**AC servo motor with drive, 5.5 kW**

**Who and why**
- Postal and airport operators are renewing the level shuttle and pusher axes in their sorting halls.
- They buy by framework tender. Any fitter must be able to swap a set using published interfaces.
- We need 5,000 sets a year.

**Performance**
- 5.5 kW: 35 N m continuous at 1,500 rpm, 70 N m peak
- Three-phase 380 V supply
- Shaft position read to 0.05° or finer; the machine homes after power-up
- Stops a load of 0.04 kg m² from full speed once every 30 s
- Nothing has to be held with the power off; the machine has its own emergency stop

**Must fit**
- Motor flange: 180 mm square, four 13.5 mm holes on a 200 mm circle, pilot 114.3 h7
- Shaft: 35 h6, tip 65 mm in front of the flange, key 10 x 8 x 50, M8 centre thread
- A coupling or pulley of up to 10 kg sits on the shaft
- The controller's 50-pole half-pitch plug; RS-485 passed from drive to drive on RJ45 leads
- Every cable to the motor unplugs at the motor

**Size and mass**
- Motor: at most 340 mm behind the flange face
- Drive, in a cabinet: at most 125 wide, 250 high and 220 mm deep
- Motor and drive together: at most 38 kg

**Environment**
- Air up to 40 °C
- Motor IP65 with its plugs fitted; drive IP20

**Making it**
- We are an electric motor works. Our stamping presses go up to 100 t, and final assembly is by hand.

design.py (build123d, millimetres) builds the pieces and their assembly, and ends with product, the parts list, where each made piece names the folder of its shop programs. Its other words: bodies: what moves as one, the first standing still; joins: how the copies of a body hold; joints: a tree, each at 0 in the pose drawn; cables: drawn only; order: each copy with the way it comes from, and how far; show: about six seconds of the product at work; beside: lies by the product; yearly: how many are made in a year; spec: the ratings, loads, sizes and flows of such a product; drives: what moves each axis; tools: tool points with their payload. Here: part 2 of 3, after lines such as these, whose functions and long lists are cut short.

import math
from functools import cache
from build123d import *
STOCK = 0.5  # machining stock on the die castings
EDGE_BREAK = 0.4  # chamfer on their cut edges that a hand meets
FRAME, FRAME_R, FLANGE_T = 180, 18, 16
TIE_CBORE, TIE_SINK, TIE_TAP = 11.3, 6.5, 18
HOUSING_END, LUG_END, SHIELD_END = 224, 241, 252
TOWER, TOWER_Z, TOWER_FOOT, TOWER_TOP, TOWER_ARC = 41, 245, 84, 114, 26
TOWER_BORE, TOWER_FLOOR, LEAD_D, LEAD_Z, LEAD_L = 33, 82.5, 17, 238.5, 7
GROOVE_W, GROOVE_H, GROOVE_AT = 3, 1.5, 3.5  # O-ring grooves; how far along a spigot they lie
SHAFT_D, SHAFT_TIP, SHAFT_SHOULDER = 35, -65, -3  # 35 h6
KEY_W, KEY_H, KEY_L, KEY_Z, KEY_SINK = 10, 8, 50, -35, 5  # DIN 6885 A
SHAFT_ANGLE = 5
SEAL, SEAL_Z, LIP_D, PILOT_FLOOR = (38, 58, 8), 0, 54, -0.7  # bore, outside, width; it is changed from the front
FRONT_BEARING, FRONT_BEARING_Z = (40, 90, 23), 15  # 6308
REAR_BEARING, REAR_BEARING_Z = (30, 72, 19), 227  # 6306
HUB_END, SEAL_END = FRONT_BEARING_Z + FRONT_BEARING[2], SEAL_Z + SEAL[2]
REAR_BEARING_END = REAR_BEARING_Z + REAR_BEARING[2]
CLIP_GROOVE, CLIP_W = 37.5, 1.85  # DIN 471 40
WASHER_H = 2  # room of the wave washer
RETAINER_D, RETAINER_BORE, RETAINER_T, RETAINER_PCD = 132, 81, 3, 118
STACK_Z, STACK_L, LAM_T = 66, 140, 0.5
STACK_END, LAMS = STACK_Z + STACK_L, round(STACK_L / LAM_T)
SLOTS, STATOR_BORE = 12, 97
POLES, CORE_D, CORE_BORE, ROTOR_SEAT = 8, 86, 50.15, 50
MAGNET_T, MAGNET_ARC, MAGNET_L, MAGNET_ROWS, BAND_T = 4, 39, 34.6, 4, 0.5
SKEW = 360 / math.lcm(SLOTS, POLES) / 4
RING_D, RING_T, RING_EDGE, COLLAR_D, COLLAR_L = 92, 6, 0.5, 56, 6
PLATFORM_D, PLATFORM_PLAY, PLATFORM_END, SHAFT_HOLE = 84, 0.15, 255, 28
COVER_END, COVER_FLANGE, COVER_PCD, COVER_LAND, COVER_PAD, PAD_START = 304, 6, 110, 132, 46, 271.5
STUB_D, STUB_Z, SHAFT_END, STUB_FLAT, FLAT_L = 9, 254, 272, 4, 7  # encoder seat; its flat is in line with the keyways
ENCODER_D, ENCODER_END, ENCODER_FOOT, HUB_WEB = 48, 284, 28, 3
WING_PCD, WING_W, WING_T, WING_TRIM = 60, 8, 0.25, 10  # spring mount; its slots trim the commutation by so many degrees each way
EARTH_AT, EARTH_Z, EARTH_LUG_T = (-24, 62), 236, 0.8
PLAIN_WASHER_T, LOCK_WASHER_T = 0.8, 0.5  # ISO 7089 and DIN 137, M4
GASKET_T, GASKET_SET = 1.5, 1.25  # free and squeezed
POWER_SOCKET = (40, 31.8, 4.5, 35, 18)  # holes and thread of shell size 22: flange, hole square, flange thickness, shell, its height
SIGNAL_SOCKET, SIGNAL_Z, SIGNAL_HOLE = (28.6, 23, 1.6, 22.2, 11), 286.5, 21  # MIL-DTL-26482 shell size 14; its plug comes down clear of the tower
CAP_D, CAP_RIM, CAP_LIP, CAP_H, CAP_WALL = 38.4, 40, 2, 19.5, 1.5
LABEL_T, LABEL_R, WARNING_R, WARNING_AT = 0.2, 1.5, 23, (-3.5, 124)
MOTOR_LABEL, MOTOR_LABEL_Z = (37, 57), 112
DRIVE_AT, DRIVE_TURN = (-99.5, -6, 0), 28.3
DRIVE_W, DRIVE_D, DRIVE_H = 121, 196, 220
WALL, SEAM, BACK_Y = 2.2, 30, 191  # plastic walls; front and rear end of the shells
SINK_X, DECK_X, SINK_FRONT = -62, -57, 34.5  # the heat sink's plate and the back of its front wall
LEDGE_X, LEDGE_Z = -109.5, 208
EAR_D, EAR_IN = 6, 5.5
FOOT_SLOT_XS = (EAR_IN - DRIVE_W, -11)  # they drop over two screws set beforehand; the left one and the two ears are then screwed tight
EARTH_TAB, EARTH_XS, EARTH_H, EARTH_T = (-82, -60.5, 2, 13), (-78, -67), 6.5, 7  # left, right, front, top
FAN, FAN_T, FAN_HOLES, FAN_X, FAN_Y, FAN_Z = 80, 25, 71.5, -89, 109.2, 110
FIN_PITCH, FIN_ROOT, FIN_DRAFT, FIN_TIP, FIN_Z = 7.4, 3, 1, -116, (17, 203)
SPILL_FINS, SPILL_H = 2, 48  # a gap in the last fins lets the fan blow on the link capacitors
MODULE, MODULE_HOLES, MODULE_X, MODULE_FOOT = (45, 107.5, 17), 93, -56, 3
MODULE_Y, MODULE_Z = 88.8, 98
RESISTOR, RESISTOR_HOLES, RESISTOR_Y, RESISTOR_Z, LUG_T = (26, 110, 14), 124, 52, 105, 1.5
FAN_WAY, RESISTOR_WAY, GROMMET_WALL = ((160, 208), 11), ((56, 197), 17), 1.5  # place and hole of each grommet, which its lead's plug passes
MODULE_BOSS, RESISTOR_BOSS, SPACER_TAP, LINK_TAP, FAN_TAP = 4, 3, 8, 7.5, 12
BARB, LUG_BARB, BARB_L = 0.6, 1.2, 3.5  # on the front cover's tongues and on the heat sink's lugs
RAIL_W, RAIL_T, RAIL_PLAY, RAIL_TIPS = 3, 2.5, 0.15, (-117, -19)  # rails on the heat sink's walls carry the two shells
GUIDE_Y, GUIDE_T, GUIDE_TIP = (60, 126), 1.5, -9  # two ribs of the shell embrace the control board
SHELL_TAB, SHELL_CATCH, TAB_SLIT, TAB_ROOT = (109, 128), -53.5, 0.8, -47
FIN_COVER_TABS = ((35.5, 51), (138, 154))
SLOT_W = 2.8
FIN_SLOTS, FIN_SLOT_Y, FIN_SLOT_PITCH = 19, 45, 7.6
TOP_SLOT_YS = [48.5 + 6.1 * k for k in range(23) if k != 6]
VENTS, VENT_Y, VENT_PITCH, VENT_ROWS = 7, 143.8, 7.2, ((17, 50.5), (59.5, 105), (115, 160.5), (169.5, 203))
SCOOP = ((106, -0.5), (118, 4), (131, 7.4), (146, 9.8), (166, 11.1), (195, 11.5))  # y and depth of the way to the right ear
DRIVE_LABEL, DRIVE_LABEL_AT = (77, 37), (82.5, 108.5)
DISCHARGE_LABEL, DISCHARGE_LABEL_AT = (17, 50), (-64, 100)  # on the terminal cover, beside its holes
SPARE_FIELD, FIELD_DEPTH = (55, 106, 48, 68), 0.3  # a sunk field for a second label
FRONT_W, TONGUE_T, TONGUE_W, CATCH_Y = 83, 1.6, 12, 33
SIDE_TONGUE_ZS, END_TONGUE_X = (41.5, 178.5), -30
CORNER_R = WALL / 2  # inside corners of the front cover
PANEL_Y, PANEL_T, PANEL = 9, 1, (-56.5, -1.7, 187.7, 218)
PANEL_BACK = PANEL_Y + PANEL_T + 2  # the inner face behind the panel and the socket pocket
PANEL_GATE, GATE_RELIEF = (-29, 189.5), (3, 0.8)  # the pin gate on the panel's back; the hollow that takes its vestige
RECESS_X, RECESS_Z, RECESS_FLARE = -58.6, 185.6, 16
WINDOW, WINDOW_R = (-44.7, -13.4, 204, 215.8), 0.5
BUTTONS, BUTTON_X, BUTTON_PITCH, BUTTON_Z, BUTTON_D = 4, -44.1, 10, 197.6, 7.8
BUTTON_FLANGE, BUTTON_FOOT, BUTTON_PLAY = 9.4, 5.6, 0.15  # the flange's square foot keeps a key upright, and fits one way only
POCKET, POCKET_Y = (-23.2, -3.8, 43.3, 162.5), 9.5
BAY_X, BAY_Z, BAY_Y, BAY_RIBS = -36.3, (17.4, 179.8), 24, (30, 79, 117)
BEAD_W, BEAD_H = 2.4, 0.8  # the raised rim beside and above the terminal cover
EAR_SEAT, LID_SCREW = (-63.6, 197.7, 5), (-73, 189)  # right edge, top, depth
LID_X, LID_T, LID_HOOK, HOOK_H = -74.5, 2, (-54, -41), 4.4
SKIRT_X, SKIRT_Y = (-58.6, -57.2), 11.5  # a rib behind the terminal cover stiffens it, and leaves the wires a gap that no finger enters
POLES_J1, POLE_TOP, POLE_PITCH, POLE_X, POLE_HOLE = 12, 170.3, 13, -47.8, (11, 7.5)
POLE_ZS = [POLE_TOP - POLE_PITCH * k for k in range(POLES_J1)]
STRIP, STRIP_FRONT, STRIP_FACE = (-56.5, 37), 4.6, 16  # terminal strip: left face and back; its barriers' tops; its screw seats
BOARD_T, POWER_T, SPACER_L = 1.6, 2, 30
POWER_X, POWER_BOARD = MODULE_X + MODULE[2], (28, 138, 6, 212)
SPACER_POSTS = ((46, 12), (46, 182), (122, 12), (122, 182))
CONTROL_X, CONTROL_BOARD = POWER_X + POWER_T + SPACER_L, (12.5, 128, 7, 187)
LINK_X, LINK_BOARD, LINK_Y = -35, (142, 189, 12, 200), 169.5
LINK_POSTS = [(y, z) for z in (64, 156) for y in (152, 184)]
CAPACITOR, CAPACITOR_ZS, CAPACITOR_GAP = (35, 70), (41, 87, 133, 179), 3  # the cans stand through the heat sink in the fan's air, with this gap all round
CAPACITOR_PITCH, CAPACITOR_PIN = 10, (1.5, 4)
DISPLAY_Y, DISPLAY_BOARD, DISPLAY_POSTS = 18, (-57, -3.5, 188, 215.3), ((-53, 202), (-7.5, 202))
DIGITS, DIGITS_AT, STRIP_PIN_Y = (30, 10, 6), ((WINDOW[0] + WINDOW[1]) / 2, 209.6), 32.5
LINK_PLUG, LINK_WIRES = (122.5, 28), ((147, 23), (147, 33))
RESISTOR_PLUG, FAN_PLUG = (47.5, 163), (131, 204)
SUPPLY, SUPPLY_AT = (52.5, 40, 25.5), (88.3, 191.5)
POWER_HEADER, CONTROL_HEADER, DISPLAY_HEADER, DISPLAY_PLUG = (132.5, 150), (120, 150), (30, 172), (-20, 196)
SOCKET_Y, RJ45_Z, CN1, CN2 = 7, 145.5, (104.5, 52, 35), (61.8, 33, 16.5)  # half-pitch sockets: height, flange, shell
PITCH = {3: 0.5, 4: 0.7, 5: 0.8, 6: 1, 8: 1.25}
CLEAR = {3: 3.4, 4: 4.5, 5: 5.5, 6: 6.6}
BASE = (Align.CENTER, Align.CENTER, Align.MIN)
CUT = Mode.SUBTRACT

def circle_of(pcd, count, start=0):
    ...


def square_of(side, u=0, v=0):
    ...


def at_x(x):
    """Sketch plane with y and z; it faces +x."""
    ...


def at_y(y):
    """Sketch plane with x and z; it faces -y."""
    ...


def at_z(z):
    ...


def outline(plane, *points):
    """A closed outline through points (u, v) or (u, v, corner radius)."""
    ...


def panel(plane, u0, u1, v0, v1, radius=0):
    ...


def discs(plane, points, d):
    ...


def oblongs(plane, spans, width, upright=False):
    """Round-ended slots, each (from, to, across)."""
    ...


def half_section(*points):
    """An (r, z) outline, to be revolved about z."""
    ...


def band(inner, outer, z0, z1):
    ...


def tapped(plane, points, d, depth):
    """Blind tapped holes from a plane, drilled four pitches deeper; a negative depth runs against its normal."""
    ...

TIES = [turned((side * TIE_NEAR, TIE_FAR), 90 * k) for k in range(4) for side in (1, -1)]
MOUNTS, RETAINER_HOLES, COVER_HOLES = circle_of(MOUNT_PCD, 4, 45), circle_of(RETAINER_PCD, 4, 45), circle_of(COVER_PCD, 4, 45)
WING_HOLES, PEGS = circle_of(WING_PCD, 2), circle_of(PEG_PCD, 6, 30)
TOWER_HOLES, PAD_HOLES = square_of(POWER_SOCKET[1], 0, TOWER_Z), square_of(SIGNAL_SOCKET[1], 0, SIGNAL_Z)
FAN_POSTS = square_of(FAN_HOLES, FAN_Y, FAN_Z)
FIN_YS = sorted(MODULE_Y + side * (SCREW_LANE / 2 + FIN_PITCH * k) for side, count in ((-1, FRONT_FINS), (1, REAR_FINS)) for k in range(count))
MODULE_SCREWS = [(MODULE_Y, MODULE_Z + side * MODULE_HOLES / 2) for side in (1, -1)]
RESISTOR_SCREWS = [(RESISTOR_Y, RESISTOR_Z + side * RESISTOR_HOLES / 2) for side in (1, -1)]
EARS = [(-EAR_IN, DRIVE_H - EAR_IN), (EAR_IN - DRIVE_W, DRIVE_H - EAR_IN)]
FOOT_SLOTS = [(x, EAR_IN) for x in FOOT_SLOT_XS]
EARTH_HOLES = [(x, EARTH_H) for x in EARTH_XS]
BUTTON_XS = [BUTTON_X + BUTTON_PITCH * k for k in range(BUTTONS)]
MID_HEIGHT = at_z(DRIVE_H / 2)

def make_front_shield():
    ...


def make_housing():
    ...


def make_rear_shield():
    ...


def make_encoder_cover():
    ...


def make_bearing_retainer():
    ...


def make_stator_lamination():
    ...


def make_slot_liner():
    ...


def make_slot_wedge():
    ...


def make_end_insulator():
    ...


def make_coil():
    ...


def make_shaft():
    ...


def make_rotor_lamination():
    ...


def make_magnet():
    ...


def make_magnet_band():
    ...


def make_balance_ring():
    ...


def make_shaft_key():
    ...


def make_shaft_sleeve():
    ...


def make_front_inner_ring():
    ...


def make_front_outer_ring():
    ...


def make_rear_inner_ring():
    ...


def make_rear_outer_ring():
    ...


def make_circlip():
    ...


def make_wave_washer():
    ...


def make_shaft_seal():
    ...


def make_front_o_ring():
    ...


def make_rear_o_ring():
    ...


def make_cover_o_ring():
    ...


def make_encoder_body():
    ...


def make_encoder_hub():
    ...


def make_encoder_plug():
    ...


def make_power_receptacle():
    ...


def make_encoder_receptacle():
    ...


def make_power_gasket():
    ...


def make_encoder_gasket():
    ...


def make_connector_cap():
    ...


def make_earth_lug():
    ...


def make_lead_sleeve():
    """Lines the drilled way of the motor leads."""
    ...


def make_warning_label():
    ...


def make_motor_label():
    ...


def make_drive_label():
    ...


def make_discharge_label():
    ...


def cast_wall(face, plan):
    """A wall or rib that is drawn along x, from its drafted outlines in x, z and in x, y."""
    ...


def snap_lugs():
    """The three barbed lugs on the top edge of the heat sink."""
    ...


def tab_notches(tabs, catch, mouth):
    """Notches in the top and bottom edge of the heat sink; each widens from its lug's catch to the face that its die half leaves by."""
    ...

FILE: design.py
def rails():
    """The upper rails: two under the fin cover's ledge, one under the shell's top."""
    left, right = RAIL_TIPS
    ledge, roof = LEDGE_Z - WALL - 0.15 - RAIL_PLAY, DRIVE_H - WALL - 0.4 - RAIL_PLAY
    with BuildPart() as upper:
        for tip, top, foot, edge in ((left, ledge, SINK_FRONT - 2, SINK_FRONT + RAIL_W), (left, ledge, BACK_Y + 2, BACK_Y - RAIL_W), (right, roof, BACK_Y + 2, BACK_Y - RAIL_W)):
            add(cast_wall([(SINK_X, top + 0.5), (tip, top, 0.8), (tip, top - RAIL_T, 0.8), (SINK_X, top - RAIL_T - 0.7)],
                          [(SINK_X, foot), (tip, foot), (tip, edge), (SINK_X, edge + math.copysign(0.7, edge - foot))]))
    return upper.part


WALL_SLOPE = 0.6  # the cast walls' edges fall by so much from the parting to their ends
BACK_OUTLINE = [(SINK_X, 0), (-DRIVE_W, WALL_SLOPE, 2), (-DRIVE_W, DRIVE_H - WALL_SLOPE, 2), (SINK_X, DRIVE_H), (0, DRIVE_H - WALL_SLOPE, 2), (0, WALL_SLOPE, 2)]
TAB_OUTLINE = [(SINK_X, 0), (EARTH_TAB[0], 0.4, 1), (EARTH_TAB[0], EARTH_TAB[3] - 0.4, 1), (SINK_X, EARTH_TAB[3]), (EARTH_TAB[1], EARTH_TAB[3] - 0.1), (EARTH_TAB[1], 0.1)]


@cache
def chassis_casting():
    left, top, back, slope = -DRIVE_W, DRIVE_H, DRIVE_D + 1.3, WALL_SLOPE
    tab_left, tab_right, tab_front, _ = EARTH_TAB
    with BuildPart() as chassis:
        extrude(panel(at_x(SINK_X), SEAM, back, 0, top), amount=DECK_X - SINK_X, taper=1)
        add(cast_wall([(SINK_X, 0), (left, slope, 2), (left, LEDGE_Z - 0.2, 2), (LEDGE_X, LEDGE_Z, 1), (LEDGE_X, top - slope, 1.5), (SINK_X, top)],
                      [(SINK_X, SEAM), (left, SEAM + 0.7), (left, SINK_FRONT - 0.9), (SINK_X, SINK_FRONT)]))
        add(cast_wall(BACK_OUTLINE, [(SINK_X, BACK_Y + 0.2), (left, BACK_Y + 1.1), (left, back - 0.8), (SINK_X, back), (0, back - 1), (0, BACK_Y + 1.3)]))
        add(cast_wall(TAB_OUTLINE, [(SINK_X, tab_front - 0.7), (tab_left, tab_front - 0.3), (tab_left, tab_front + EARTH_T - 0.5), (SINK_X - 2.5, tab_front + EARTH_T),
                                    (SINK_X - 2.5, SEAM + 1), (tab_right, SEAM + 1), (tab_right, tab_front - 0.6)]))
        add([snap_lugs(), snap_lugs().mirror(MID_HEIGHT), rails(), rails().mirror(MID_HEIGHT)])
        add([tab_notches([SHELL_TAB], SHELL_CATCH, SINK_X), tab_notches(FIN_COVER_TABS, SINK_X, DECK_X)], mode=CUT)
        # fins, fan seat and posts
        for y in FIN_YS:
            for span in [FIN_Z] if y < FIN_YS[-SPILL_FINS] else [(FIN_Z[0], FAN_Z - SPILL_H / 2), (FAN_Z + SPILL_H / 2, FIN_Z[1])]:
                extrude(panel(at_x(SINK_X), y - FIN_ROOT / 2, y + FIN_ROOT / 2, *span), amount=FIN_TIP - SINK_X, taper=FIN_DRAFT)
        extrude(panel(at_x(FAN_X + 1), FAN_Y - FAN / 2 - 1, FAN_Y + FAN / 2 + 1, FAN_Z - FAN / 2 - 1, FAN_Z + FAN / 2 + 1), amount=-30, taper=-2, mode=CUT)
        extrude(discs(at_x(SINK_X), FAN_POSTS, 9.2), amount=FAN_X - SINK_X, taper=1.5)
        extrude(discs(at_x(SINK_X), MODULE_SCREWS, 11), amount=-MODULE_BOSS, taper=3)
        extrude(panel(at_x(DECK_X), MODULE_Y - 25, MODULE_Y + 25, MODULE_Z - 56, MODULE_Z + 56, 3), amount=MODULE_X + STOCK - DECK_X, taper=5)
        extrude(discs(at_x(DECK_X), SPACER_POSTS, 8.4), amount=POWER_X - DECK_X, taper=2)
        extrude(discs(at_x(DECK_X), LINK_POSTS, 8.4), amount=LINK_X - DECK_X, taper=2)
        extrude(discs(at_x(SINK_X), [(LINK_Y, z) for z in CAPACITOR_ZS], CAPACITOR[0] + 2 * CAPACITOR_GAP), amount=DECK_X - SINK_X, taper=-4, mode=CUT)
        extrude(discs(at_x(DECK_X), RESISTOR_SCREWS, 9), amount=RESISTOR_BOSS, taper=4)
    return chassis.part


def make_chassis():
    with BuildPart() as chassis:
        add(chassis_casting())
        extrude(panel(at_y(DRIVE_D), -DRIVE_W - 1, 1, -1, DRIVE_H + 1), amount=-3, mode=CUT)
        extrude(discs(at_y(DRIVE_D), EARS, EAR_D), amount=6, mode=CUT)
        extrude(oblongs(at_y(DRIVE_D), [(-10, z + EAR_D / 2, x) for x, z in FOOT_SLOTS], EAR_D, True), amount=6, mode=CUT)
        extrude(panel(at_y(EARTH_TAB[2]), -DRIVE_W, 0, -1, 20), amount=2, mode=CUT)
        chamfer([*chassis.edges().group_by(Axis.Y)[0], *chassis.edges().group_by(Axis.Y)[-1]], EDGE_BREAK)
        extrude(discs(at_y(EARTH_TAB[2]), EARTH_HOLES, 4), amount=-EARTH_T, mode=CUT)
        # module seat and screw holes
        extrude(panel(at_x(MODULE_X), MODULE_Y - 26, MODULE_Y + 26, MODULE_Z - 57, MODULE_Z + 57), amount=1, mode=CUT)
        extrude(discs(at_x(MODULE_X), MODULE_SCREWS, 5), amount=SINK_X - MODULE_BOSS - MODULE_X, mode=CUT)
        extrude(discs(at_x(SINK_X), RESISTOR_SCREWS, 4), amount=DECK_X + RESISTOR_BOSS - SINK_X, mode=CUT)
        for place, d in (FAN_WAY, RESISTOR_WAY):
            extrude(discs(at_x(SINK_X), [place], d), amount=DECK_X - SINK_X, mode=CUT)
        add(tapped(at_x(POWER_X), SPACER_POSTS, 3, -SPACER_TAP), mode=CUT)
        add(tapped(at_x(LINK_X), LINK_POSTS, 3, -LINK_TAP), mode=CUT)
        add(tapped(at_x(FAN_X), FAN_POSTS, 4, FAN_TAP), mode=CUT)
    return chassis.part


def scoop(grow=0):
    """The hollow along the top right edge that leads a driver to the ear."""
    sections = []
    for y, depth in SCOOP:
        d, radius = depth + grow, round(0.5 * depth + 1 + grow, 2)
        sections.append(outline(at_y(y), (6, DRIVE_H + 6), (-d, DRIVE_H + 6), (-d, DRIVE_H - 0.95 * d, radius), (6, DRIVE_H - d - 0.3)))
    with BuildPart() as hollow:
        loft(sections)
    return hollow.part


def scoop_depth(y):
    return max([0] + [a[1] + (b[1] - a[1]) * (y - a[0]) / (b[0] - a[0]) for a, b in zip(SCOOP, SCOOP[1:]) if a[0] <= y < b[0]])


def shell_room():
    """What lies inside the shell, from beyond its open side."""
    with BuildPart() as room:
        extrude(outline(at_y(0), (DECK_X - 50, WALL - 0.5), (-WALL, WALL + 0.55, 1), (-WALL, DRIVE_H - WALL - 0.55, 1), (DECK_X - 50, DRIVE_H - WALL + 0.5)), amount=-BACK_Y - 3)
        add(scoop(WALL + 0.3), mode=CUT)
    return room.part


@cache
def make_shell():
    edge, top = DECK_X + 0.1, DRIVE_H
    with BuildPart() as shell:
        extrude(outline(at_y(SEAM), (edge, 0), (0, 0, 1), (0, top, 1), (edge, top)), amount=SEAM - BACK_Y)
        extrude(panel(Plane.XY, SINK_X + 0.3, edge, *SHELL_TAB), amount=top)
        add(shell_room(), mode=CUT)
        add(scoop(), mode=CUT)
        for z, way in ((top, -1), (0, 1)):
            by_tab = lambda y: SHELL_TAB[0] - 2 < y < SHELL_TAB[1] + 7
            slots = [(-44 if by_tab(y) else -49, -33, y) for y in TOP_SLOT_YS] + [(-26.3, -3.5 - (scoop_depth(y + 2) if z else 0), y) for y in TOP_SLOT_YS]
            extrude(oblongs(at_z(z), slots, SLOT_W), amount=way * 3, mode=CUT)
            extrude(panel(at_z(z), SHELL_CATCH - 0.1, SHELL_CATCH + BARB_L + 0.4, SHELL_TAB[0] + 3.7, SHELL_TAB[1] - 3.7), amount=way * 3, mode=CUT)
            for y in (SHELL_TAB[0] - TAB_SLIT, SHELL_TAB[1]):
                extrude(panel(at_z(z), edge, TAB_ROOT, y, y + TAB_SLIT), amount=way * 3, mode=CUT)
            extrude(panel(at_z(z), END_TONGUE_X - TONGUE_W / 2 - 0.4, END_TONGUE_X + TONGUE_W / 2 + 0.4, CATCH_Y + 1.9, CATCH_Y + 2 + BARB_L), amount=way * 3, mode=CUT)
        extrude(oblongs(at_x(0), [(*row, VENT_Y + VENT_PITCH * k) for row in VENT_ROWS for k in range(VENTS)], 3, True), amount=-WALL, mode=CUT)
        for z in SIDE_TONGUE_ZS:
            extrude(panel(at_x(0), CATCH_Y - 0.1, CATCH_Y + BARB_L, z - TONGUE_W / 2 - 0.4, z + TONGUE_W / 2 + 0.4), amount=-WALL, mode=CUT)
        extrude(panel(Plane.XY, FOOT_SLOT_XS[1] - 6, FOOT_SLOT_XS[1] + 6, BACK_Y - 5, BACK_Y + 2, 1), amount=3, mode=CUT)  # passes a fixing screw's head
        for z, way in ((CONTROL_BOARD[2], -1), (CONTROL_BOARD[3], 1)):
            add(cast_wall([(x, z + way * v) for x, v in ((-WALL, 0.1), (CONTROL_X, 0.2), (GUIDE_TIP, 0.6), (GUIDE_TIP, GUIDE_T), (-WALL, GUIDE_T + 0.15))],
                          [(-WALL, GUIDE_Y[0]), (GUIDE_TIP, GUIDE_Y[0] + 0.5), (GUIDE_TIP, GUIDE_Y[1] - 0.5), (-WALL, GUIDE_Y[1])]))
        extrude(panel(at_x(0), *SPARE_FIELD, 1.5), amount=-FIELD_DEPTH, mode=CUT)
        for y in (46, 54):  # two short slots behind the display
            extrude(panel(at_x(0), y - 2, y + 2, 191, 203), amount=-WALL, mode=CUT)
    return shell.part


def with_foot(*upper):
    """The upper half of an outline in x, z, and its mirror image below."""
    return [*upper, *[(p[0], DRIVE_H - p[1], *p[2:]) for p in upper[::-1]]]


def fin_cover_room():
    side, step, far = WALL - DRIVE_W, LEDGE_X + WALL, SINK_X + 50
    with BuildPart() as room:
        extrude(outline(at_y(0), *with_foot((side, LEDGE_Z - WALL - 0.15, 1), (step - 0.1, LEDGE_Z - WALL, 1), (step + 0.3, DRIVE_H - WALL - 0.4, 1),
                                            (far, DRIVE_H - WALL + 0.5))), amount=-DRIVE_D)
    return room.part


@cache
def make_fin_cover():
    edge, top, left = SINK_X - 0.1, DRIVE_H, -DRIVE_W
    rows = [FIN_SLOT_Y + FIN_SLOT_PITCH * k for k in range(FIN_SLOTS)]
    with BuildPart() as cover:
        # the foot is like the top, and its ledge leads a driver to the lower fixing screw
        extrude(outline(at_y(SINK_FRONT + 0.2), *with_foot((edge, top), (LEDGE_X + 0.3, top, 1), (LEDGE_X - 0.1, LEDGE_Z, 0.6), (left, LEDGE_Z, 1))), amount=SINK_FRONT + 0.2 - BACK_Y)
        for tab in FIN_COVER_TABS:
            extrude(panel(Plane.XY, edge, DECK_X - 0.3, *tab), amount=top)
        add(fin_cover_room(), mode=CUT)
        for z, way in ((top, -1), (0, 1)):
            extrude(oblongs(at_z(z), [(LEDGE_X + 3.7, -69.5, y) for y in rows], SLOT_W), amount=way * 3, mode=CUT)
            extrude(oblongs(at_z(z + way * (top - LEDGE_Z)), [(left + 3.3, LEDGE_X - 1.5, y - 3) for y in rows], SLOT_W), amount=way * 3, mode=CUT)
            for y0, y1 in FIN_COVER_TABS:
                extrude(panel(at_z(z), SINK_X - BARB_L - 0.4, SINK_X + 0.1, y0 + 3.7, y1 - 3.7), amount=way * 3, mode=CUT)
        # the fan's grille and collar
        extrude(discs(at_x(left + WALL), [(FAN_Y, FAN_Z)], FAN), amount=4, taper=2)
        extrude(discs(at_x(left + WALL), [(FAN_Y, FAN_Z)], FAN - 3.2), amount=4, taper=-2, mode=CUT)
        reach = {6.5 * k: math.sqrt(37 ** 2 - (6.5 * k) ** 2) for k in range(-5, 6)}
        grille = [(*span, FAN_Y + u) for u, h in reach.items() for span in ((FAN_Z - h, FAN_Z - 1.5), (FAN_Z + 1.5, FAN_Z + h))]
        extrude(oblongs(at_x(left), grille, 4, True), amount=WALL, mode=CUT)
    return cover.part


# ---------------------------------------------------------------- drive: front
def front_outline(inset=0, radius=1):
    """At the seam; the lower left corner is left free for the earth tab."""
    left, right, bottom, top = inset - FRONT_W, -inset, inset, DRIVE_H - inset
    step, ledge = EARTH_TAB[1] + 0.4 + inset, EARTH_TAB[3] + 0.3 + inset
    return outline(at_y(SEAM), (right, bottom, radius), (right, top, radius), (left, top, radius), (left, ledge, radius if inset else 0), (step, ledge, 1 + inset), (step, bottom, radius))


def front_hollows(inset=0):
    """Wire bay, socket pocket, display recess and screw seat: the y, extent and corner radius of each floor, and the draft. inset: by the wall, as seen from inside."""
    i, left, (seat_x, seat_z, seat_y) = inset, -FRONT_W - 20, EAR_SEAT
    pocket_y, recess_y, recess_x, recess_z = (PANEL_BACK, PANEL_BACK, RECESS_X - 1.5, BAY_Z[1] + 1) if i else (POCKET_Y, PANEL_Y, RECESS_X, RECESS_Z)
    return [(BAY_Y + i, (left, BAY_X + i, BAY_Z[0] - i, BAY_Z[1] + i, 1.5 + i), 1),
            (pocket_y, (POCKET[0] - i, POCKET[1] + 3 * i, POCKET[2] - i, POCKET[3] + i, 1.5 + i), 2),
            (recess_y, (recess_x, 20, recess_z, DRIVE_H + 20), RECESS_FLARE),
            (seat_y + i, (left, seat_x + 2 * i, BAY_Z[1] - 5, seat_z + i, 2.5), 1)]


@cache
def front_form():
    """The front cover as a solid; bay and pocket have a fillet round their floors."""
    with BuildPart() as form:
        extrude(front_outline(), amount=SEAM, taper=0.5)
        for y, floor, draft in front_hollows():
            with BuildPart(mode=CUT) as hollow:
                extrude(panel(at_y(y), *floor), amount=y + 1, taper=-draft)
                if y in (BAY_Y, POCKET_Y):
                    fillet(hollow.edges().group_by(Axis.Y)[-1], CORNER_R)
    return form.part


@cache
def front_room():
    """The room inside the front cover: a block from the seam to each floor, clear of the deeper floors, with a fillet round its end."""
    hollows = front_hollows(WALL)
    with BuildPart() as room:
        for level in sorted({WALL, *[y for y, _, _ in hollows]}):
            deeper = [(panel(at_y(y), *floor), y, draft) for y, floor, draft in hollows if y > level]
            with BuildPart() as block:
                extrude(front_outline(WALL, CORNER_R + 0.5), amount=SEAM - level, taper=0.5)
                for floor, y, draft in deeper:
                    extrude(floor, amount=y + 1, taper=-draft, mode=CUT)
                fillet(block.edges().group_by(Axis.Y)[0], CORNER_R)
                for floor, _, draft in deeper:
                    extrude(floor, amount=-WALL, taper=draft, mode=CUT)
    return room.part


def tongue(catch):
    """A snap tongue of the front cover, on a pad that runs to the front; x is out of the shell's inner face, z across it."""
    tip, half = catch + BARB_L + 1.5, TONGUE_W / 2
    with BuildPart() as part:
        extrude(outline(at_z(-half - 1), (-TONGUE_T - 0.4, 0), (1, 0), (1, SEAM), (-0.1, SEAM), (-0.1, catch), (BARB, catch), (BARB, catch + 0.8),
                        (-0.1, catch + BARB_L - 0.3), (-0.6, tip), (-TONGUE_T + 0.1, tip)), amount=TONGUE_W + 2)
        extrude(outline(at_x(-5), (0, -half - 0.4), (tip, -half + 0.1), (tip, half - 0.1), (0, half + 0.4)), amount=10, mode=Mode.INTERSECT)
    return part.part


def tongues():
    with BuildPart() as outside:
        add(front_form())
        extrude(panel(at_y(SEAM), -FRONT_W, 0, 0, DRIVE_H), amount=-SEAM)
    with BuildPart() as snaps:
        with Locations(*[(-WALL, 0, z) for z in SIDE_TONGUE_ZS]):
            add(tongue(CATCH_Y))
        with Locations(Location((END_TONGUE_X, 0, DRIVE_H - WALL - 0.35), (0, -90, 0)), Location((END_TONGUE_X, 0, WALL + 0.35), (0, 90, 0))):
            add(tongue(CATCH_Y + 2))
        add(outside.part, mode=Mode.INTERSECT)
    return snaps.part


def strip_window():
    """The opening for the terminal strip; at the bottom it runs forward and leaves a lip for the terminal cover's hook.
    There its top and sides lean 4 degrees, since the mould's halves shut on them."""
    left, right, sill = STRIP[0] - 0.6, POWER_X + 0.6, BAY_Z[0]
    lean = BAY_Y * math.tan(math.radians(4))
    with BuildPart() as window:
        extrude(outline(at_x(left), (SEAM, sill - HOOK_H - 1), (WALL, sill - HOOK_H - 0.7), (WALL, sill), (BAY_Y, sill + lean), (BAY_Y, POLE_TOP + 8), (SEAM, POLE_TOP + 8)), amount=right - left)
        flank = ((0, SEAM), (0.1, BAY_Y), (0.1 + lean, 0))
        extrude(outline(Plane.XY, *[(left + u, y) for u, y in flank], *[(right - u, y) for u, y in flank[::-1]]), amount=DRIVE_H, mode=Mode.INTERSECT)
    return window.part


def button_seat(plane, first, last, z, play=0):
    """Round above and square below: one key's flange, or with play the opening for the row."""
    r = BUTTON_FLANGE / 2 + play
    return outline(plane, (first - r, z - BUTTON_FOOT - play, 0.5), (last + r, z - BUTTON_FOOT - play, 0.5), (last + r, z + r, r - 0.5), (first - r, z + r, r - 0.5))


@cache
def make_front_cover():
    floor = PANEL_Y + PANEL_T
    with BuildPart() as cover:
        add(front_form())
        add(front_room(), mode=CUT)
        add(strip_window(), mode=CUT)
        for z in BAY_RIBS:
            extrude(panel(at_y(BAY_Y), 0.6 - FRONT_W, -66, z - 0.8, z + 0.8), amount=7, taper=1)
        add(tongues())
        left, right, top = RECESS_X - 2, BAY_X + 0.5, BAY_Z[1] + 0.5
        extrude(outline(at_y(0), (right, BAY_Z[0]), (right + BEAD_W, BAY_Z[0]), (right + BEAD_W, top + BEAD_W, 1), (left, top + BEAD_W), (left, top), (right, top, 1.5)), amount=BEAD_H)
        extrude(panel(at_y(floor), PANEL[0] - 0.15, PANEL[1] + 0.15, PANEL[2] - 0.15, PANEL[3] + 0.15, 1), amount=PANEL_T, mode=CUT)
        extrude(discs(at_y(floor), [PANEL_GATE], GATE_RELIEF[0]), amount=-GATE_RELIEF[1], mode=CUT)
        extrude(panel(at_y(floor), WINDOW[0] + 1.2, WINDOW[1] - 1.2, WINDOW[2] + 1.2, WINDOW[3] - 1.2), amount=-2, mode=CUT)
        extrude(button_seat(at_y(floor), BUTTON_XS[0], BUTTON_XS[-1], BUTTON_Z, BUTTON_PLAY), amount=-2, mode=CUT)
        rj45, low = (RJ45_Z - 14.8, RJ45_Z + 14.8), CN2[0] - CN2[1] / 2 - 0.3
        extrude(outline(at_y(POCKET_Y), (CONTROL_X + 0.3, low), (CONTROL_X + 0.3, rj45[1]), (CONTROL_X - 14, rj45[1]), (CONTROL_X - 14, rj45[0]),
                        (CONTROL_X - 9.6, rj45[0]), (CONTROL_X - 9.6, low)), amount=POCKET_Y - PANEL_BACK, mode=CUT)
        # screw bosses
        extrude(discs(at_y(PANEL_BACK), DISPLAY_POSTS, 5), amount=PANEL_BACK - DISPLAY_Y, taper=1)
        extrude(discs(at_y(DISPLAY_Y), DISPLAY_POSTS, 1.7), amount=6, mode=CUT)
        extrude(discs(at_y(EAR_SEAT[2] + WALL), [LID_SCREW], 6.4), amount=-7, taper=1)
        extrude(discs(at_y(EAR_SEAT[2]), [LID_SCREW], 2.3), amount=-WALL - 7, mode=CUT)
    return cover.part


@cache
def make_terminal_cover():
    right, (bottom, top), (seat_x, seat_z, seat_y) = BAY_X, BAY_Z, EAR_SEAT
    with BuildPart() as cover:
        extrude(outline(at_y(0), (LID_X, bottom, 1), (right, bottom, 1.5), (right, top, 1.5), (seat_x - 0.3, top, 1.5), (seat_x - 0.3, seat_z - 0.3, 2.5),
                        (1 - FRONT_W, seat_z - 0.3, 1), (1 - FRONT_W, top + 1.5, 1.5), (LID_X, top + 0.5, 1.5)), amount=-LID_T)
        extrude(discs(at_y(LID_T), [LID_SCREW], 11.6), amount=LID_T - seat_y, taper=2)
        fillet(cover.edges(Select.LAST).group_by(Axis.Y)[0], LID_T / 2)
        extrude(discs(at_y(0), [LID_SCREW], 8.4), amount=LID_T - seat_y, taper=2, mode=CUT)
        extrude(discs(at_y(0), [LID_SCREW], 3.3), amount=-seat_y, mode=CUT)
        extrude(oblongs(at_y(0), [(POLE_X - POLE_HOLE[0] / 2, POLE_X + POLE_HOLE[0] / 2, z) for z in POLE_ZS], POLE_HOLE[1]), amount=-LID_T, mode=CUT)
        extrude(outline(at_x(LID_HOOK[0]), (LID_T, bottom + 2.1), (LID_T, bottom), (WALL + 0.2, bottom), (WALL + 0.3, bottom - HOOK_H), (WALL + 1.8, bottom - HOOK_H),
                        (WALL + 1.8, bottom + 2)), amount=LID_HOOK[1] - LID_HOOK[0])
        extrude(panel(at_y(LID_T), *SKIRT_X, bottom + 0.5, top - 0.5), amount=LID_T - SKIRT_Y, taper=1)
        fillet(cover.edges(Select.LAST).filter_by(Axis.Z).group_by(Axis.Y)[0], LID_T / 4)
    return cover.part


def make_display_panel():
    with BuildPart() as bezel:
        extrude(panel(at_y(PANEL_Y), *PANEL, 1), amount=-PANEL_T)
        extrude(panel(at_y(PANEL_Y), *WINDOW, WINDOW_R), amount=-PANEL_T, mode=CUT)
        extrude(discs(at_y(PANEL_Y), [(x, BUTTON_Z) for x in BUTTON_XS], BUTTON_D + 0.4), amount=-PANEL_T, mode=CUT)
    return bezel.part


WINDOW_SIZE = (WINDOW[1] - WINDOW[0] - 0.1, WINDOW[3] - WINDOW[2] - 0.1)


def make_display_window():
    with BuildPart() as window:
        with BuildSketch():
            RectangleRounded(*WINDOW_SIZE, WINDOW_R)
        extrude(amount=PANEL_T)
    return window.part


SWITCH_H, BUTTON_GAP, BUTTON_PROUD = 5, 0.3, 1.2
BUTTON_STEM = DISPLAY_Y - SWITCH_H - BUTTON_GAP - PANEL_Y - PANEL_T


def make_button():
    """Its flange lies on z = 0, behind the panel; the stem stands clear of the switch."""
    with BuildPart() as button:
        revolve(half_section((0, -BUTTON_STEM), (1.9, -BUTTON_STEM), (2.1, -0.8), (2.1, 0), (BUTTON_D / 2, 0), (BUTTON_D / 2 - 0.1, PANEL_T + BUTTON_PROUD, 0.6), (0, PANEL_T + BUTTON_PROUD)), Axis.Z)
        extrude(button_seat(Plane.XY, 0, 0, 0), amount=-0.8)
    return button.part


# ---------------------------------------------------------------- drive: boards and what they carry
def bare_board(extent, thickness, holes):
    """A board on z = 0; holes: (points, diameter)."""
    with BuildPart() as board:
        extrude(panel(Plane.XY, *extent, 1.5), amount=thickness)
        for points, d in holes:
            extrude(discs(Plane.XY, points, d), amount=thickness, mode=CUT)
    return board.part


def flipped(points):
    """On the control board, whose parts face left, x runs forward."""
    return [(-y, z) for y, z in points]


POWER_HOLES, STRIP_PINS = [(SPACER_POSTS, 3.2), (MODULE_SCREWS, 10)], [(STRIP_PIN_Y, z) for z in POLE_ZS]
CAPACITOR_PINS = [(LINK_Y + side * CAPACITOR_PITCH / 2, z) for z in CAPACITOR_ZS for side in (1, -1)]
LINK_HOLES, CONTROL_HOLES, DISPLAY_HOLES = [(LINK_POSTS, 3.2)], [(flipped(SPACER_POSTS), 3.2)], [(DISPLAY_POSTS, 2.4)]
CONTROL_OUTLINE = (-CONTROL_BOARD[1], -CONTROL_BOARD[0], *CONTROL_BOARD[2:])


def make_power_board():
    return bare_board(POWER_BOARD, POWER_T, POWER_HOLES + [(STRIP_PINS, 2.4)])


def make_capacitor_board():
    return bare_board(LINK_BOARD, BOARD_T, LINK_HOLES + [(LINK_WIRES, 2.4), (CAPACITOR_PINS, 2)])


def make_control_board():
    return bare_board(CONTROL_OUTLINE, BOARD_T, CONTROL_HOLES)


def make_display_board():
    return bare_board(DISPLAY_BOARD, BOARD_T, DISPLAY_HOLES)


def make_power_module():
    width, length, height = MODULE
    with BuildPart() as module:
        extrude(panel(Plane.XY, -width / 2, width / 2, -length / 2, length / 2, 3), amount=height)
        screws = [(0, side * MODULE_HOLES / 2) for side in (1, -1)]
        extrude(oblongs(at_z(MODULE_FOOT), [(z - 6, z + 20, 0) if z > 0 else (z - 20, z + 6, 0) for _, z in screws], 12, True), amount=height, mode=CUT)
        extrude(discs(Plane.XY, screws, CLEAR[5]), amount=height, mode=CUT)
    return module.part


def make_auxiliary_supply():
    with BuildPart() as supply:
        extrude(panel(Plane.XY, -SUPPLY[0] / 2, SUPPLY[0] / 2, -SUPPLY[1] / 2, SUPPLY[1] / 2, 1), amount=SUPPLY[2])
    return supply.part


def make_terminal_strip():
    left, back = STRIP
    with BuildPart() as strip:
        extrude(panel(at_x(left), STRIP_FRONT, back, POLE_ZS[-1] - 7.3, POLE_TOP + 7.3), amount=POWER_X - left)
        with Locations(*[(POLE_X + 7, STRIP_FACE, z) for z in POLE_ZS]):
            Box(POLE_X + 7 - left, STRIP_FACE, POLE_PITCH - 3.4, align=(Align.MAX, Align.MAX, Align.CENTER), mode=CUT)
        with Locations(*[(POLE_X, STRIP_FACE, z) for z in POLE_ZS]):
            Box(8, 2, 8, align=(Align.CENTER, Align.MAX, Align.CENTER))
            Cylinder(3.5, 4.6, rotation=(90, 0, 0), align=BASE)
        with Locations(*[(POLE_X, STRIP_FACE - 4.6, z) for z in POLE_ZS]):
            Box(4.8, 3, 1, mode=CUT)
    return strip.part


def make_link_capacitor():
    with BuildPart() as can:
        Cylinder(CAPACITOR[0] / 2, CAPACITOR[1], align=BASE)
        fillet(can.edges().filter_by(GeomType.CIRCLE), 1.5)
        extrude(discs(Plane.XY, circle_of(CAPACITOR_PITCH, 2), CAPACITOR_PIN[0]), amount=-CAPACITOR_PIN[1])
    return can.part


def make_braking_resistor():
    width, length, height = RESISTOR
    with BuildPart() as resistor:
        extrude(outline(at_y(length / 2), (-width / 2, 0), (width / 2, 0), (width / 2 - 3, height, 1.5), (3 - width / 2, height, 1.5)), amount=length)
        extrude(panel(Plane.XY, -9, 9, -RESISTOR_HOLES / 2 - 5.5, RESISTOR_HOLES / 2 + 5.5, 2), amount=LUG_T)
        extrude(discs(Plane.XY, [(0, side * RESISTOR_HOLES / 2) for side in (1, -1)], CLEAR[4]), amount=LUG_T, mode=CUT)
    return resistor.part


def make_fan():
    with BuildPart() as fan:
        extrude(panel(Plane.XY, -FAN / 2, FAN / 2, -FAN / 2, FAN / 2, 4), amount=FAN_T)
        extrude(discs(Plane.XY, square_of(FAN_HOLES), CLEAR[4]), amount=FAN_T, mode=CUT)
        Hole(38)
        Cylinder(16, FAN_T - 1, align=BASE)
        with PolarLocations(0, 2, 45, 180):
            Box(78, 3, 2, align=BASE)
        with PolarLocations(25.5, 7):
            with Locations(Location((0, 0, 13.5), (30, 0, 0))):
                Box(21, 15, 1)
    return fan.part


def grommet(hole):
    t, lip = DECK_X - SINK_X, GROMMET_WALL
    with BuildPart() as ring:
        revolve(band(hole - 2 * lip, hole + 2 * lip, -lip, t + lip), Axis.Z)
        revolve(band(hole, hole + 2 * lip, 0, t), Axis.Z, mode=CUT)
    return ring.part


def make_grommet():
    return grommet(FAN_WAY[1])


def make_resistor_grommet():
    return grommet(RESISTOR_WAY[1])

def make_twin_rj45():
    """Its solder side is x = 0, its mouths face -y."""
    with BuildPart() as jack:
        extrude(panel(at_y(SOCKET_Y), -13.7, 0, -14.5, 14.5), amount=-21)
        for z in (-7, 7):
            mouth = [(-12.5, 5.9), (-5.5, 5.9), (-5.5, 3.1), (-3.8, 3.1), (-3.8, 2), (-1.6, 2)]
            extrude(outline(at_y(SOCKET_Y), *[(x, z + v) for x, v in mouth], *[(x, z - v) for x, v in mouth[::-1]]), amount=-15, mode=CUT)
    return jack.part


def half_pitch_socket(flange, shell):
    """A right-angle 1.27 mm ribbon socket (SCSI type) with latch blocks; its solder side is x = 0."""
    with BuildPart() as socket:
        extrude(panel(at_y(SOCKET_Y), -9.3, 0, -flange / 2, flange / 2), amount=-17)
        for grow, mode in ((0, Mode.ADD), (-0.6, CUT)):
            long = shell / 2 + grow
            extrude(outline(at_y(SOCKET_Y), (-8.1 - grow, -long, 1), (-1.7 + grow, 1.2 - long, 1), (-1.7 + grow, long - 1.2, 1), (-8.1 - grow, long, 1)), amount=5.5, mode=mode)
        extrude(panel(at_y(SOCKET_Y), -5.7, -4.1, 2.4 - shell / 2, shell / 2 - 2.4), amount=4.5)
        for side in (1, -1):
            extrude(panel(at_y(SOCKET_Y), -8.3, -1.3, side * (shell / 2 + 2.2) - 0.8, side * (shell / 2 + 2.2) + 0.8), amount=4)
        extrude(discs(at_y(SOCKET_Y), [(-4.8, side * (flange / 2 - 2.7)) for side in (1, -1)], 2.2), amount=-5, mode=CUT)
    return socket.part


def make_control_socket():
    return half_pitch_socket(*CN1[1:])


def make_encoder_socket():
    return half_pitch_socket(*CN2[1:])


def make_led_display():
    width, height, depth = DIGITS
    with BuildPart() as display:
        Box(width, height, depth, align=BASE)
        with BuildSketch(at_z(depth)):
            with GridLocations(5.4, 0, 5, 1):
                with GridLocations(0, 3, 1, 3):
                    Rectangle(2.4, 0.6)
                with GridLocations(3.2, 3, 2, 2):
                    Rectangle(0.6, 2.4)
        extrude(amount=-0.3, mode=CUT)
    return display.part


def make_key_switch():
    with BuildPart() as switch:
        Box(6, 6, 3.5, align=BASE)
        Cylinder(1.75, SWITCH_H, align=BASE)
    return switch.part


LINK_PLUG_SIZE, RESISTOR_PLUG_SIZE, FAN_PLUG_SIZE, RIBBON_PLUG_SIZE, DISPLAY_PLUG_SIZE = (12, 22, 13), (8.5, 14.5, 13), (7.5, 5.8, 9), (9, 40.6, 14), (12.7, 5.1, 7)


def plugged_header(width, length, height):
    """A keyed header with its plug in it."""
    with BuildPart() as plug:
        Box(width, length, 0.65 * height, align=BASE)
        Box(width - 1.6, length - 1.6, height, align=BASE)
        with Locations((0, length / 2 - 0.8, 0.65 * height)):
            Box(3, 1.6, 0.2 * height, align=BASE)
    return plug.part


def make_link_plug():
    return plugged_header(*LINK_PLUG_SIZE)


def make_resistor_plug():
    return plugged_header(*RESISTOR_PLUG_SIZE)


def make_fan_plug():
    return plugged_header(*FAN_PLUG_SIZE)


def make_ribbon_plug():
    return plugged_header(*RIBBON_PLUG_SIZE)


def make_display_plug():
    return plugged_header(*DISPLAY_PLUG_SIZE)


# ---------------------------------------------------------------- fasteners
def socket_screw(d, length):
    """ISO 4762."""
    head, key = {4: (7, 3), 5: (8.5, 4), 6: (10, 5)}[d]
    with BuildPart() as screw:
        revolve(half_section((0, -length), (0.4 * d, -length), (d / 2, 0.1 * d - length), (d / 2, 0), (head / 2, 0), (head / 2, 0.9 * d), (0.45 * head, d), (0, d)), Axis.Z)
        with BuildSketch(at_z(d)):
            RegularPolygon(key / 2, 6, major_radius=False)
        extrude(amount=-0.55 * d, mode=CUT)
    return screw.part


def pan_screw(d, length):
    """ISO 7045, and the pointed tapping screws 2.2 and 2.9."""
    head, high = {2.2: (4.2, 1.8), 2.9: (5.5, 2.4), 3: (5.6, 2.4), 4: (8, 3.1)}[d]
    tip = [(0.39 * d, -length), (d / 2, 0.12 * d - length)] if d in PITCH else [(0.1 * d, -length), (d / 2, 0.8 * d - length)]
    with BuildPart() as screw:
        revolve(half_section((0, -length), *tip, (d / 2, 0), (head / 2, 0), (head / 2, 0.45 * high), (0.42 * head, 0.8 * high), (0.29 * head, high), (0, high)), Axis.Z)
        with BuildSketch(at_z(high)):
            Rectangle(0.55 * head, 0.12 * head)
            Rectangle(0.12 * head, 0.55 * head)
        extrude(amount=-0.6 * high, mode=CUT)
    return screw.part


def m4_washer(thick):
    with BuildPart() as washer:
        revolve(band(4.3, 9, 0, thick), Axis.Z)
    return washer.part


def make_spacer():
    with BuildPart() as spacer:
        with BuildSketch():
            RegularPolygon(2.5, 6, major_radius=False)
        extrude(amount=SPACER_L)
        extrude(discs(Plane.XY, [(0, 0)], 3), amount=-8)
        extrude(discs(at_z(SPACER_L), [(0, 0)], 3), amount=-8, mode=CUT)
    return spacer.part


# ---------------------------------------------------------------- places
MOTOR = Location(Plane(origin=(0, 0, FRAME / 2), x_dir=(-1, 0, 0), z_dir=(0, 1, 0)))
ROTOR = MOTOR * Rot(0, 0, -SHAFT_ANGLE)
DRIVE = Location(DRIVE_AT, (0, 0, DRIVE_TURN))
OVER = Rot(180, 0, 0)  # a piece turned to face the other way
UP = Rot(-90, 0, 0)  # a motor piece whose z is up


def along(z, point=(0, 0)):
    return MOTOR * Pos(*point, z)


def on_top(y, point):
    return MOTOR * Pos(point[0], y, point[1]) * UP


def facing_right(x, point=(0, 0)):
    return DRIVE * Location(at_x(x)) * Pos(*point)


def facing_left(x, point=(0, 0)):
    return DRIVE * Location(Plane(origin=(x, *point), x_dir=(0, -1, 0), z_dir=(-1, 0, 0)))


def facing_front(y, point=(0, 0)):
    return DRIVE * Location(at_y(y)) * Pos(*point)


WINDOW_AT = ((WINDOW[0] + WINDOW[1]) / 2, (WINDOW[2] + WINDOW[3]) / 2)
POWER_SEAT, SIGNAL_SEAT = TOWER_TOP + GASKET_SET, COVER_PAD + GASKET_SET
CORE_PLACES = [ROTOR * Pos(0, 0, STACK_Z + k * LAM_T) if k < LAMS / 2 else ROTOR * Pos(0, 0, STACK_Z + (k + 1) * LAM_T) * Rot(0, 180, 0) for k in range(LAMS)]
MAGNETS = [(STACK_Z + (row + 0.5) * STACK_L / MAGNET_ROWS, k * 360 / POLES + (SKEW if row < MAGNET_ROWS / 2 else -SKEW))
           for row in range(MAGNET_ROWS) for k in range(POLES)]  # the middle of each: z and angle

if __name__ == "__main__":
    stator_lamination, rotor_lamination, magnet, coil, liner = make_stator_lamination(), make_rotor_lamination(), make_magnet(), make_coil(), make_slot_liner()
    wedge, insulator, balance_ring, button = make_slot_wedge(), make_end_insulator(), make_balance_ring(), make_button()
    capacitor, key_switch, spacer, ribbon_plug, display_plug = make_link_capacitor(), make_key_switch(), make_spacer(), make_ribbon_plug(), make_display_plug()
    m6x25, m5x12, m4x14, m4x12 = socket_screw(6, 25), socket_screw(5, 12), socket_screw(4, 14), socket_screw(4, 12)
    m4x35, m4x8, m3x12, m3x8, m3x6, st2 = pan_screw(4, 35), pan_screw(4, 8), pan_screw(3, 12), pan_screw(3, 8), pan_screw(3, 6), pan_screw(2.2, 6.5)
    plain_washer, lock_washer = m4_washer(PLAIN_WASHER_T), m4_washer(LOCK_WASHER_T)
    assembly = Compound(children=[
        MOTOR * make_housing(),  # Housing-1
        MOTOR * make_front_shield(),  # Front shield-1
        MOTOR * make_rear_shield(),  # Rear shield-1
        MOTOR * make_encoder_cover(),  # Encoder cover-1
        along(FLANGE_T + GROOVE_AT) * make_front_o_ring(),  # Front O-ring-1
        along(HOUSING_END - GROOVE_AT) * make_rear_o_ring(),  # Rear O-ring-1
        along(SHIELD_END + GROOVE_H / 2) * make_cover_o_ring(),  # Cover O-ring-1
        *[along(TIE_SINK, p) * OVER * m6x25 for p in TIES],  # Shield screw
        *[along(LUG_END - TIE_SINK, p) * m6x25 for p in TIES],  # Shield screw
        *[along(SHIELD_END + COVER_FLANGE, p) * m4x14 for p in COVER_HOLES],  # Cover screw
        along(SEAL_Z) * make_shaft_seal(),  # Shaft seal-1
        along(FRONT_BEARING_Z) * make_front_outer_ring(),  # Front outer ring-1
        along(HUB_END) * make_bearing_retainer(),  # Bearing retainer-1
        *[along(HUB_END + RETAINER_T, p) * m4x12 for p in RETAINER_HOLES],  # Retainer screw
        along(REAR_BEARING_Z) * make_rear_outer_ring(),  # Rear outer ring-1
        along(REAR_BEARING_END + WASHER_H) * make_wave_washer(),  # Wave washer-1
        *[along(STACK_Z + k * LAM_T) * stator_lamination for k in range(LAMS)],  # Stator lamination
        *[place * insulator for place in (along(STACK_Z) * OVER, along(STACK_END))],  # End insulator
        *[along(STACK_Z) * Rot(0, 0, (k + 0.5) * 360 / SLOTS) * liner for k in range(SLOTS)],  # Slot liner
        *[along(STACK_Z) * Rot(0, 0, k * 360 / SLOTS) * coil for k in range(SLOTS)],  # Coil
        *[along(STACK_Z) * Rot(0, 0, (k + 0.5) * 360 / SLOTS) * wedge for k in range(SLOTS)],  # Slot wedge
        ROTOR * make_shaft(),  # Shaft-1
        *[ROTOR * Pos(0, 0, z) * balance_ring for z in (STACK_Z - RING_T, STACK_END)],  # Balance ring
        *[place * rotor_lamination for place in CORE_PLACES],  # Rotor lamination
        *[ROTOR * Pos(0, 0, z - MAGNET_L / 2) * Rot(0, 0, angle - MAGNET_ARC / 2) * magnet for z, angle in MAGNETS],  # Magnet
        ROTOR * Pos(0, 0, STACK_Z) * make_magnet_band(),  # Magnet band-1
        ROTOR * Pos(0, 0, FRONT_BEARING_Z) * make_front_inner_ring(),  # Front inner ring-1
        ROTOR * Pos(0, 0, FRONT_BEARING_Z - CLIP_W + 0.1) * make_circlip(),  # Circlip-1
        ROTOR * Pos(0, 0, REAR_BEARING_Z) * make_rear_inner_ring(),  # Rear inner ring-1
        ROTOR * Pos(0, SHAFT_D / 2 - KEY_SINK, KEY_Z) * make_shaft_key(),  # Shaft key-1
        ROTOR * make_shaft_sleeve(),  # Shaft sleeve-1
        MOTOR * make_encoder_body(),  # Encoder body-1
        MOTOR * make_encoder_plug(),  # Encoder plug-1
        ROTOR * make_encoder_hub(),  # Encoder hub-1
        ROTOR * Pos(0, 0, SHAFT_END + HUB_WEB) * m4x12,  # Hub screw-1
        *[along(PLATFORM_END + WING_T, p) * m3x6 for p in WING_HOLES],  # Wing screw
        along(EARTH_Z, EARTH_AT) * OVER * make_earth_lug(),  # Earth lug-1
        along(EARTH_Z - EARTH_LUG_T, EARTH_AT) * OVER * lock_washer,  # Lock washer-1
        along(EARTH_Z - EARTH_LUG_T - LOCK_WASHER_T, EARTH_AT) * OVER * m4x8,  # Earth screw-1
        on_top(TOWER_FLOOR, (0, LEAD_Z)) * make_lead_sleeve(),  # Lead sleeve-1
        on_top(TOWER_TOP - 0.1, (0, TOWER_Z)) * make_power_gasket(),  # Power gasket-1
        on_top(POWER_SEAT, (0, TOWER_Z)) * make_power_receptacle(),  # Power receptacle-1
        *[on_top(POWER_SEAT + POWER_SOCKET[2], p) * m3x12 for p in TOWER_HOLES],  # Power receptacle screw
        on_top(POWER_SEAT + POWER_SOCKET[2] + POWER_SOCKET[4] + CAP_WALL - CAP_H, (0, TOWER_Z)) * make_connector_cap(),  # Connector cap-1
        on_top(COVER_PAD - 0.1, (0, SIGNAL_Z)) * make_encoder_gasket(),  # Encoder gasket-1
        on_top(SIGNAL_SEAT, (0, SIGNAL_Z)) * make_encoder_receptacle(),  # Encoder receptacle-1
        *[on_top(SIGNAL_SEAT + SIGNAL_SOCKET[2], p) * m3x8 for p in PAD_HOLES],  # Encoder receptacle screw
        on_top(FRAME / 2, WARNING_AT) * make_warning_label(),  # Warning label-1
        MOTOR * Location((-FRAME / 2, 0, MOTOR_LABEL_Z), (0, -90, 90)) * make_motor_label(),  # Motor label-1
        DRIVE * make_chassis(),  # Chassis-1
        DRIVE * make_fin_cover(),  # Fin cover-1
        DRIVE * make_shell(),  # Shell-1
        DRIVE * make_front_cover(),  # Front cover-1
        DRIVE * make_terminal_cover(),  # Terminal cover-1
        facing_front(EAR_SEAT[2] - LID_T, LID_SCREW) * pan_screw(2.9, 9.5),  # Terminal cover screw-1
        *[facing_front(EARTH_TAB[2], p) * plain_washer for p in EARTH_HOLES],  # Earth washer
        *[facing_front(EARTH_TAB[2] - PLAIN_WASHER_T, p) * lock_washer for p in EARTH_HOLES],  # Lock washer
        *[facing_front(EARTH_TAB[2] - PLAIN_WASHER_T - LOCK_WASHER_T, p) * m4x8 for p in EARTH_HOLES],  # Earth screw
        facing_left(FAN_X, (FAN_Y, FAN_Z)) * make_fan(),  # Fan-1
        *[facing_left(FAN_X - FAN_T, p) * m4x35 for p in FAN_POSTS],  # Fan screw
        facing_left(SINK_X, (RESISTOR_Y, RESISTOR_Z)) * make_braking_resistor(),  # Braking resistor-1
        *[facing_left(SINK_X - LUG_T, p) * m4x8 for p in RESISTOR_SCREWS],  # Resistor screw
        facing_right(SINK_X, FAN_WAY[0]) * make_grommet(),  # Grommet-1
        facing_right(SINK_X, RESISTOR_WAY[0]) * make_resistor_grommet(),  # Resistor grommet-1
        facing_right(MODULE_X, (MODULE_Y, MODULE_Z)) * make_power_module(),  # Power module-1
        *[facing_right(MODULE_X + MODULE_FOOT, p) * m5x12 for p in MODULE_SCREWS],  # Module screw
        facing_right(POWER_X) * make_power_board(),  # Power board-1
        DRIVE * make_terminal_strip(),  # Terminal strip-1
        *[facing_right(POWER_X + POWER_T, p) * spacer for p in SPACER_POSTS],  # Spacer
        facing_right(POWER_X + POWER_T, SUPPLY_AT) * make_auxiliary_supply(),  # Auxiliary supply-1
        facing_right(POWER_X + POWER_T, LINK_PLUG) * make_link_plug(),  # Link plug-1
        facing_right(POWER_X + POWER_T, RESISTOR_PLUG) * make_resistor_plug(),  # Resistor plug-1
        facing_right(POWER_X + POWER_T, FAN_PLUG) * make_fan_plug(),  # Fan plug-1
        *[place * ribbon_plug for place in (facing_right(POWER_X + POWER_T, POWER_HEADER), facing_left(CONTROL_X, CONTROL_HEADER))],  # Ribbon plug
        facing_left(CONTROL_X, DISPLAY_HEADER) * display_plug,  # Display plug-1
        facing_front(DISPLAY_Y + BOARD_T, DISPLAY_PLUG) * OVER * display_plug,  # Display plug-2
        facing_right(LINK_X) * make_capacitor_board(),  # Capacitor board-1
        *[facing_left(LINK_X, (LINK_Y, z)) * capacitor for z in CAPACITOR_ZS],  # Link capacitor
        *[facing_right(LINK_X + BOARD_T, p) * m3x8 for p in LINK_POSTS],  # Board screw
        facing_left(CONTROL_X + BOARD_T) * make_control_board(),  # Control board-1
        *[facing_right(CONTROL_X + BOARD_T, p) * m3x8 for p in SPACER_POSTS],  # Board screw
        DRIVE * Pos(CONTROL_X, 0, RJ45_Z) * make_twin_rj45(),  # Twin RJ45-1
        DRIVE * Pos(CONTROL_X, 0, CN1[0]) * make_control_socket(),  # Control socket-1
        DRIVE * Pos(CONTROL_X, 0, CN2[0]) * make_encoder_socket(),  # Encoder socket-1
        facing_front(DISPLAY_Y + BOARD_T) * make_display_board(),  # Display board-1
        *[facing_front(DISPLAY_Y + BOARD_T, p) * OVER * st2 for p in DISPLAY_POSTS],  # Display screw
        facing_front(DISPLAY_Y, DIGITS_AT) * make_led_display(),  # LED display-1
        *[facing_front(DISPLAY_Y, (x, BUTTON_Z)) * key_switch for x in BUTTON_XS],  # Key switch
        DRIVE * make_display_panel(),  # Display panel-1
        facing_front(PANEL_Y + PANEL_T, WINDOW_AT) * make_display_window(),  # Display window-1
        facing_front(PANEL_Y + PANEL_T, (BUTTON_XS[0], BUTTON_Z)) * button,  # Mode button-1
        *[facing_front(PANEL_Y + PANEL_T, (x, BUTTON_Z)) * button for x in BUTTON_XS[1:3]],  # Arrow button
        facing_front(PANEL_Y + PANEL_T, (BUTTON_XS[3], BUTTON_Z)) * button,  # Set button-1
        facing_right(0, DRIVE_LABEL_AT) * make_drive_label(),  # Drive label-1
        facing_front(0, DISCHARGE_LABEL_AT) * make_discharge_label(),  # Discharge label-1
    ])


# ---------------------------------------------------------------- product
def one(name, k=1):
    return f"{name}-{k}"


def many(name, count, first=1):
    return [one(name, first + k) for k in range(count)]


def made(folder, material, finish, **more):
    return {"folder": folder, "material": material, "finish": finish, **more}


def bought(name, finish, grams, **more):
    return {"bought": name, "finish": finish, "grams": grams, **more}


def thread(d, start, end, male=False):
    return {"male": male, "d": d, "pitch": PITCH[d], "from": start, "to": end}


BLACK, GREY = "#232326 paint", "#6f717d plastic"
FRONT_BEARING_NAME, REAR_BEARING_NAME = "ball bearing 6308-2RS 40 x 90 x 23", "ball bearing 6306-2RS 30 x 72 x 19"
ENCODER_NAME = "incremental encoder 2500 lines with U V W tracks, 5 V, hollow shaft 9 with flat, slotted spring mount, 15-pole socket"
PIECES = {
    "Housing": made("housing", "aluminium 6063-T6", BLACK),
    "Front shield": made("front_shield", "aluminium A380", "aluminium", inside=BLACK),  # painted black, with only the turned faces bright
    "Rear shield": made("rear_shield", "aluminium A380", BLACK),
    "Encoder cover": made("encoder_cover", "aluminium A380", BLACK),
    "Bearing retainer": made("bearing_retainer", "steel DC01", "zinc steel"),
    "Stator lamination": made("stator_lamination", "electrical steel M400-50A", "steel"),
    "Rotor lamination": made("rotor_lamination", "electrical steel M400-50A", "steel"),
    "End insulator": made("end_insulator", "PBT-GF30 V0", "#e8e2cc plastic"),
    "Slot liner": made("slot_liner", "PET", "#f2eedd plastic"),  # the film is faced with aramid paper, for class F
    "Slot wedge": made("slot_wedge", "PBT-GF30 V0", "#c9b98a plastic"),
    "Shaft": made("shaft", "steel C45", "steel"),
    "Balance ring": made("balance_ring", "aluminium 6061-T6", "aluminium"),
    "Shaft sleeve": made("shaft_sleeve", "LDPE", "#eeb445 plastic", flexible=True),
    "Connector cap": made("connector_cap", "LDPE", "#e8dc30 plastic", flexible=True),
    "Warning label": made("warning_label", "PET", "#ecdc4a plastic"),
    "Motor label": made("motor_label", "PET", "#e6e6ea plastic"),
    "Drive label": made("drive_label", "PET", "#e6e6ea plastic"),
    "Discharge label": made("discharge_label", "PET", "#ecdc4a plastic"),  # wait 10 minutes, then check P to N
    "Chassis": made("chassis", "aluminium A380", "aluminium"),
    "Fin cover": made("fin_cover", "PC-ABS V0", GREY),
    "Shell": made("shell", "PC-ABS V0", GREY),
    "Front cover": made("front_cover", "PC-ABS V0", GREY),
    "Terminal cover": made("terminal_cover", "PC V0", "#46474d plastic"),
    "Display panel": made("display_panel", "PC V0", "#1c1c1e plastic"),
    "Display window": made("display_window", "PC", "clear"),
    "Mode button": made("button", "silicone", "#2fae46 rubber"),
